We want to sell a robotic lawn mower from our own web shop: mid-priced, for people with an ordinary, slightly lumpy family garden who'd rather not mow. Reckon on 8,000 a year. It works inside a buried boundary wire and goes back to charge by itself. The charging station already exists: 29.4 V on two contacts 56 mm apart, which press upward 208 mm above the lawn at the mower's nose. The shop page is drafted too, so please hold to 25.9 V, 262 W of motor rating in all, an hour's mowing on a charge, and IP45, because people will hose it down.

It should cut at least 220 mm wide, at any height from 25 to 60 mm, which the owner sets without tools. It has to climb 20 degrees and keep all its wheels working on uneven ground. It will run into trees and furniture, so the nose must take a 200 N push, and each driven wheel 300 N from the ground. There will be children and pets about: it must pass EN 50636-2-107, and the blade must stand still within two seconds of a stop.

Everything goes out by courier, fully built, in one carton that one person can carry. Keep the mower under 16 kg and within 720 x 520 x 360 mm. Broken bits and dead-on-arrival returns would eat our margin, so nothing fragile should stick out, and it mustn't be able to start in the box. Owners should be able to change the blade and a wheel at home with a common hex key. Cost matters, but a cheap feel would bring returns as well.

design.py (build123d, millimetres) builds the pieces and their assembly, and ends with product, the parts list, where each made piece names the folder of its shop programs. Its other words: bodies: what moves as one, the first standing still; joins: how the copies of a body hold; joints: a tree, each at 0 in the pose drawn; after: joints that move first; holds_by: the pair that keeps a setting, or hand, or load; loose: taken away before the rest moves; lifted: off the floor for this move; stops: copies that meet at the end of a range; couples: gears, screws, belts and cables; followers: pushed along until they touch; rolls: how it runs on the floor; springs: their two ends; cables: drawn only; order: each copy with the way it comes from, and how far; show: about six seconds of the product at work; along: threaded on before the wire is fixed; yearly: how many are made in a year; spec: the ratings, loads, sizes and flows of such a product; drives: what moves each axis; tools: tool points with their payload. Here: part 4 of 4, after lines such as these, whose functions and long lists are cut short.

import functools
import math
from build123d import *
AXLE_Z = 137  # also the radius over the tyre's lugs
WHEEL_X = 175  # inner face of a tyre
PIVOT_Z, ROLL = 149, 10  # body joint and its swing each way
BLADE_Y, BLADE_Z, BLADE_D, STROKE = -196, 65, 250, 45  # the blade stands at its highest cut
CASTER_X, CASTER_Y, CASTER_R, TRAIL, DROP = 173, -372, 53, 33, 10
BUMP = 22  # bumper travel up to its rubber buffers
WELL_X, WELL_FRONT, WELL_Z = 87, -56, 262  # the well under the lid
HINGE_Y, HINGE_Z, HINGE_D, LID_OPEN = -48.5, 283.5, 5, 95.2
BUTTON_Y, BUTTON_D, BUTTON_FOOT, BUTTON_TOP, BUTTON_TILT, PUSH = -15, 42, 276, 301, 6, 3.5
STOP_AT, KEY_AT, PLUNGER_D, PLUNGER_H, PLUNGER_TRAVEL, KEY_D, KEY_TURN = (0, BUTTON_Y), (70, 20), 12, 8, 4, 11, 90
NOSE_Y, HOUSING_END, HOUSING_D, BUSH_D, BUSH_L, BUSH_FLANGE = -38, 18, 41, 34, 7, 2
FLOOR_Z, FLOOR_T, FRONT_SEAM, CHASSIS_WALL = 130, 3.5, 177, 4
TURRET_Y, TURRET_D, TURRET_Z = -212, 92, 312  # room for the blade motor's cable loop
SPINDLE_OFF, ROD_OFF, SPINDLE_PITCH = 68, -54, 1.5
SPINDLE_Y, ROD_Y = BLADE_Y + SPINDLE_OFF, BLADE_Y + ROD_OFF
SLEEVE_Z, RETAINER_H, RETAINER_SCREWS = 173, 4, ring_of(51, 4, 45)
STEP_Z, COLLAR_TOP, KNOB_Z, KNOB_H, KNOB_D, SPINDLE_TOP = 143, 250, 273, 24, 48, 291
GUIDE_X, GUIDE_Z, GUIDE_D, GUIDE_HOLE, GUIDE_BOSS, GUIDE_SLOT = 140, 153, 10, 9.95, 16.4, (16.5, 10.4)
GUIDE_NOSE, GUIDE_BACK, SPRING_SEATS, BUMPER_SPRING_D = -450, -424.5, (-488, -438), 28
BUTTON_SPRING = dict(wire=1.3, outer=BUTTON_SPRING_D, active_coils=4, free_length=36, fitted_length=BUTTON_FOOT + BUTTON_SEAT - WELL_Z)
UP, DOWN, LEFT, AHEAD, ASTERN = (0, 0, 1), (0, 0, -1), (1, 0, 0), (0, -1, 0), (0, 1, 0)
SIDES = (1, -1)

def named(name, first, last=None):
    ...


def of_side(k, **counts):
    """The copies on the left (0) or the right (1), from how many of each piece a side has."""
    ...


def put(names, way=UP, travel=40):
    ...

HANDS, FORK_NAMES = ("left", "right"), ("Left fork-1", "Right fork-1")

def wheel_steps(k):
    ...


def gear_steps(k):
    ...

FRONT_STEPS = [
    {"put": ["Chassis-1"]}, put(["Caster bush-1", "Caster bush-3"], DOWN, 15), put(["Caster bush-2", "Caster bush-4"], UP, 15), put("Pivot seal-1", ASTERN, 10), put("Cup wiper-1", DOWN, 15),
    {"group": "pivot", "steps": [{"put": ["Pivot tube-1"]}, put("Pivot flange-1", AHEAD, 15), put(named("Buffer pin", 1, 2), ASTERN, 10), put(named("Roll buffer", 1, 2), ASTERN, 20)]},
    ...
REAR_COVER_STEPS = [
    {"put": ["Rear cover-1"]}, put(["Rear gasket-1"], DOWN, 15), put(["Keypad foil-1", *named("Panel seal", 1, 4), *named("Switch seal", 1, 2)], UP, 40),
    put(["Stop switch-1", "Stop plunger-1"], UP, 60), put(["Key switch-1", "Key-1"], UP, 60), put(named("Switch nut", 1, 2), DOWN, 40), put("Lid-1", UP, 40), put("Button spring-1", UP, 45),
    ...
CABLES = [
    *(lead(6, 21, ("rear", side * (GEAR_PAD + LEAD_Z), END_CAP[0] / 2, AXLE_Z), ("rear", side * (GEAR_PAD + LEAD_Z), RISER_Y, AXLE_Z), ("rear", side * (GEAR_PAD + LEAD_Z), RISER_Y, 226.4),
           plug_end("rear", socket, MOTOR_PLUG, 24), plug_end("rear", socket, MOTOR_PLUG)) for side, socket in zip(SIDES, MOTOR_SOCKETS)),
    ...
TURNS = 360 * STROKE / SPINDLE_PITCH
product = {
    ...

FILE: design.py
    "joints": [
        *({"name": f"{hand} drive", "type": "hinge", "on": "rear", "moves": f"{hand} wheel", "at": [side * WHEEL_X, 0, AXLE_Z], "axis": LEFT} for hand, side in zip(HANDS, SIDES)),
        # uneven ground rolls the body joint and lets a caster drop; on a flat floor they move only when the mower is lifted
        {"name": "body joint", "type": "hinge", "on": "rear", "moves": "front", "at": [0, NOSE_Y, PIVOT_Z], "axis": ASTERN, "range": [-ROLL, ROLL], "holds_by": "load", "lifted": True},
        *({"name": f"{hand} swivel", "type": "turn-slide", "on": "front", "moves": f"{hand} caster", "at": [side * CASTER_X, CASTER_Y, FLOOR_Z], "axis": UP, "range": [-DROP, 0], "holds_by": "load", "lifted": True} for hand, side in zip(HANDS, SIDES)),
        *({"name": f"{hand} caster wheel", "type": "hinge", "on": f"{hand} caster", "moves": f"{hand} roller", "at": [side * CASTER_X, CASTER_Y + TRAIL, CASTER_R], "axis": LEFT} for hand, side in zip(HANDS, SIDES)),
        {"name": "bump", "type": "slide", "on": "front", "moves": "bumper", "at": [0, GUIDE_NOSE, GUIDE_Z], "axis": ASTERN, "range": [0, BUMP]},
        # two pairs of magnets keep the tower on, and a hand pulls it off
        {"name": "tower lift", "type": "slide", "on": "front", "moves": "tower", "at": [0, TURRET_Y, TURRET_Z], "axis": UP, "range": [0, 60], "loose": True},
        {"name": "height knob", "type": "hinge", "on": "front", "moves": "knob", "at": [0, SPINDLE_Y, KNOB_Z], "axis": UP, "range": [0, TURNS], "after": {"tower lift": 60}, "holds_by": ["Wave spring-1", "Front cover-1"]},
        # the blade stands 65 to 20 above the lawn
        {"name": "cut height", "type": "slide", "on": "front", "moves": "cutter", "at": [0, BLADE_Y, SLEEVE_Z], "axis": UP, "range": [-STROKE, 0]},
        {"name": "blade spin", "type": "hinge", "on": "cutter", "moves": "blade", "at": [0, BLADE_Y, BLADE_Z], "axis": UP},
        {"name": "lid hinge", "type": "hinge", "on": "rear", "moves": "lid", "at": [0, HINGE_Y, HINGE_Z], "axis": LEFT, "range": [0, LID_OPEN], "holds_by": "hand"},
        {"name": "stop", "type": "slide", "on": "rear", "moves": "button", "at": [0, BUTTON_Y, BUTTON_FOOT], "axis": UP, "range": [-PUSH, 0]},
        {"name": "stop plunger", "type": "slide", "on": "rear", "moves": "plunger", "at": [*STOP_AT, WELL_Z], "axis": UP, "range": [-PLUNGER_TRAVEL, 0]},
        {"name": "key", "type": "hinge", "on": "rear", "moves": "key", "at": [*KEY_AT, WELL_Z], "axis": UP, "range": [0, KEY_TURN], "after": {"lid hinge": 70}, "holds_by": ["Key-1", "Key switch-1"]},
    ],

    "stops": [
        {"joint": "body joint", "at": ROLL, "between": ["Roll buffer-2", "Tub-1"]}, {"joint": "body joint", "at": -ROLL, "between": ["Roll buffer-1", "Tub-1"]},
        {"joint": "bump", "at": 0, "between": ["Bumper clip-1", "Chassis-1"]}, {"joint": "bump", "at": BUMP, "between": ["Bumper buffer-1", "Chassis-1"]},
        # the two stop nuts are jammed together on the spindle, so that neither end of the stroke loads the covers
        {"joint": "cut height", "at": 0, "between": ["Motor cup-1", "Height spindle-1"]}, {"joint": "cut height", "at": -STROKE, "between": ["Motor cup-1", "Stop nut-1"]},
        {"joint": "lid hinge", "at": 0, "between": ["Lid-1", "Rear cover-1"]}, {"joint": "lid hinge", "at": LID_OPEN, "between": ["Lid-1", "Stop panel-1"]},
        {"joint": "stop", "at": 0, "between": ["Stop button-1", "Stop panel-1"]}, {"joint": "stop", "at": -PUSH, "between": ["Stop button-1", "Rear cover-1"]},
        *({"joint": "stop plunger", "at": at, "between": ["Stop plunger-1", "Stop switch-1"]} for at in (0, -PLUNGER_TRAVEL)),
        *({"joint": "key", "at": at, "between": ["Key-1", "Key switch-1"]} for at in (0, KEY_TURN)),
    ],
    "couples": [{"follows": "cut height", "drive": "height knob", "ratio": -SPINDLE_PITCH / 360, "between": ["Motor cup-1", "Height spindle-1"]}],
    "followers": [{"joint": "stop plunger", "between": ["Stop plunger-1", "Stop button-1"], "toward": 1}],
    "springs": [
        *({"copy": f"Bumper spring-{k + 1}", "from": ["bumper", [side * GUIDE_X, SPRING_SEATS[0], GUIDE_Z]], "to": ["front", [side * GUIDE_X, SPRING_SEATS[1], GUIDE_Z]]} for k, side in enumerate(SIDES)),
        {"copy": "Button spring-1", "from": ["rear", [0, BUTTON_Y, WELL_Z]], "to": ["button", [0, BUTTON_Y, WELL_Z + BUTTON_SPRING["fitted_length"]]]},
    ],
    "drives": [
        *({"joint": f"{hand} drive", "by": of_side(k, Gearmotor_case=1, Gearmotor_shaft=1), "rated": 12.3, "peak": 30, "speed": 234} for k, hand in enumerate(HANDS)),
        {"joint": "blade spin", "by": ["Blade motor case-1", "Blade motor shaft-1"], "rated": 0.38, "peak": 0.7, "speed": 18000},
    ],
    "tools": [{"on": "Blade-1", "at": [0, BLADE_Y, BLADE_Z], "payload_kg": 0}],
    "rolls": {"along": AHEAD, "wheels": [[f"{hand} {joint}", f"{tyre}-{k + 1}"] for k, hand in enumerate(HANDS) for joint, tyre in (("drive", "Tyre"), ("caster wheel", "Caster tyre"))]},
    "cables": CABLES,
    "order": [
        {"put": ["Tub-1"]}, put("Vent-1", UP, 90),
        {"group": "pivot housing", "steps": [{"put": ["Pivot housing-1"]}, put("Pivot bush-1", AHEAD, 20), put("Pivot bush-2", ASTERN, 20), put("Joint seal-1", AHEAD, 20), put("Housing gasket-1", AHEAD, 20)]},
        {"put": ["@pivot housing"], "path": [[0, 18, 0], [0, 0, 130]]}, put(named("Housing screw", 1, 4), AHEAD, 25), *gear_steps(0), *gear_steps(1),
        {"group": "front body", "steps": FRONT_STEPS}, put("@front body", AHEAD, 95),
        {"put": ["Thrust washer-1"], "path": [[0, 10, 0], [0, 0, 120]]}, {"put": ["Retaining ring-1"], "path": [[0, 10, 0], [0, 0, 120]]},
        put("Battery-1", UP, 90), {"group": "strap", "steps": [{"put": ["Battery strap-1"]}, put("Battery pad-1", DOWN, 10)]}, put("@strap", UP, 50), put(named("Strap screw", 1, 2), UP, 20),
        {"group": "main board", "steps": [{"put": ["Main board-1"]}, put([*named("Motor header", 1, 3), "Battery header-1", "Link header-1", "Keypad header-1", "Switch header-1"], UP, 10)]},
        put("@main board", UP, 70), put(named("Main board screw", 1, 8), UP, 15),
        put([*named("Motor plug", 1, 3), *named("Link plug", 1, 2)], UP, 20), put(named("Rear screw seal", 1, 8) + named("Front screw seal", 1, 10), UP, 10),
        {"group": "rear cover", "steps": REAR_COVER_STEPS}, put(["Keypad plug-1", "Switch plug-1", "Battery plug-1"], UP, 20), put("@rear cover", UP, 130), put(named("Rear cover screw", 1, 8), DOWN, 130),
        *({"group": f"contact {n}", "steps": [{"put": [f"Charging stud-{n}"]}, put(f"Ring terminal-{n}", UP, 12)]} for n in (1, 2)),
        {"group": "front cover", "steps": [{"put": ["Front cover-1"]}, put("Front gasket-1", DOWN, 15), put("@contact 1", DOWN, 12), put("@contact 2", DOWN, 12), put(named("Wire seal", 1, 2), ASTERN, 10),
                                           put(named("Cover magnet", 1, 2), UP, 10)]},
        put("Charge plug-1", UP, 20), put("@front cover", UP, 135), put(named("Front cover screw", 1, 8) + named("Lobe screw", 1, 2), DOWN, 100), put("Comb-1", DOWN, 20), put(named("Comb screw", 1, 6), DOWN, 20),
        put("Height knob-1", UP, 45), put("Knob screw-1", UP, 15),
        {"group": "tower", "steps": [{"put": ["Tower-1"]}, put(named("Tower magnet", 1, 2), DOWN, 60)]}, put("@tower", UP, 60),
        {"group": "hub", "steps": [{"put": ["Blade hub-1"]}, put("Hub set screw-1", LEFT, 12)]}, put("@hub", DOWN, 45), put("Hub screw-1", DOWN, 20),
        put("Blade shield-1", DOWN, 60), put(named("Shield screw", 1, 4), DOWN, 15), put("Blade-1", DOWN, 25), put(named("Blade screw", 1, 4), DOWN, 15),
        *wheel_steps(0), *wheel_steps(1),
    ],
    "show": [
        {"move": {"tower lift": 60}, "seconds": 0.4},
        {"move": {"height knob": TURNS * 0.55}, "seconds": 1},
        {"move": {"tower lift": 0}, "seconds": 0.4},
        {"move": {"roll": 350, "blade spin": -2880}, "seconds": 1.8, "steady": True},
        {"move": {"roll": 420, "blade spin": -4320, "body joint": 5}, "seconds": 0.7, "steady": True},
        {"move": {"roll": 480, "blade spin": -5760, "body joint": 0, "bump": BUMP}, "seconds": 0.7},
        {"move": {"roll": 250, "blade spin": -7920, "bump": 0, "left swivel.turn": 180, "right swivel.turn": -180}, "seconds": 1.4},
        {"move": {"stop": -PUSH, "lid hinge": 70}, "seconds": 0.8},
    ],
    "spec": {
        "size": [465, 649, 325],
        "grams": 13500,
        "volts": 25.9, "watts": 262, "ip": 45, "run_hours": 1,  # the watts are the three motors' ratings; mowing draws well under half of that
        "loads": [{"on": "Wheel disc-1", "newtons": 300, "way": UP}, {"on": "Bumper skin-1", "newtons": 200, "way": ASTERN}],
    },
}
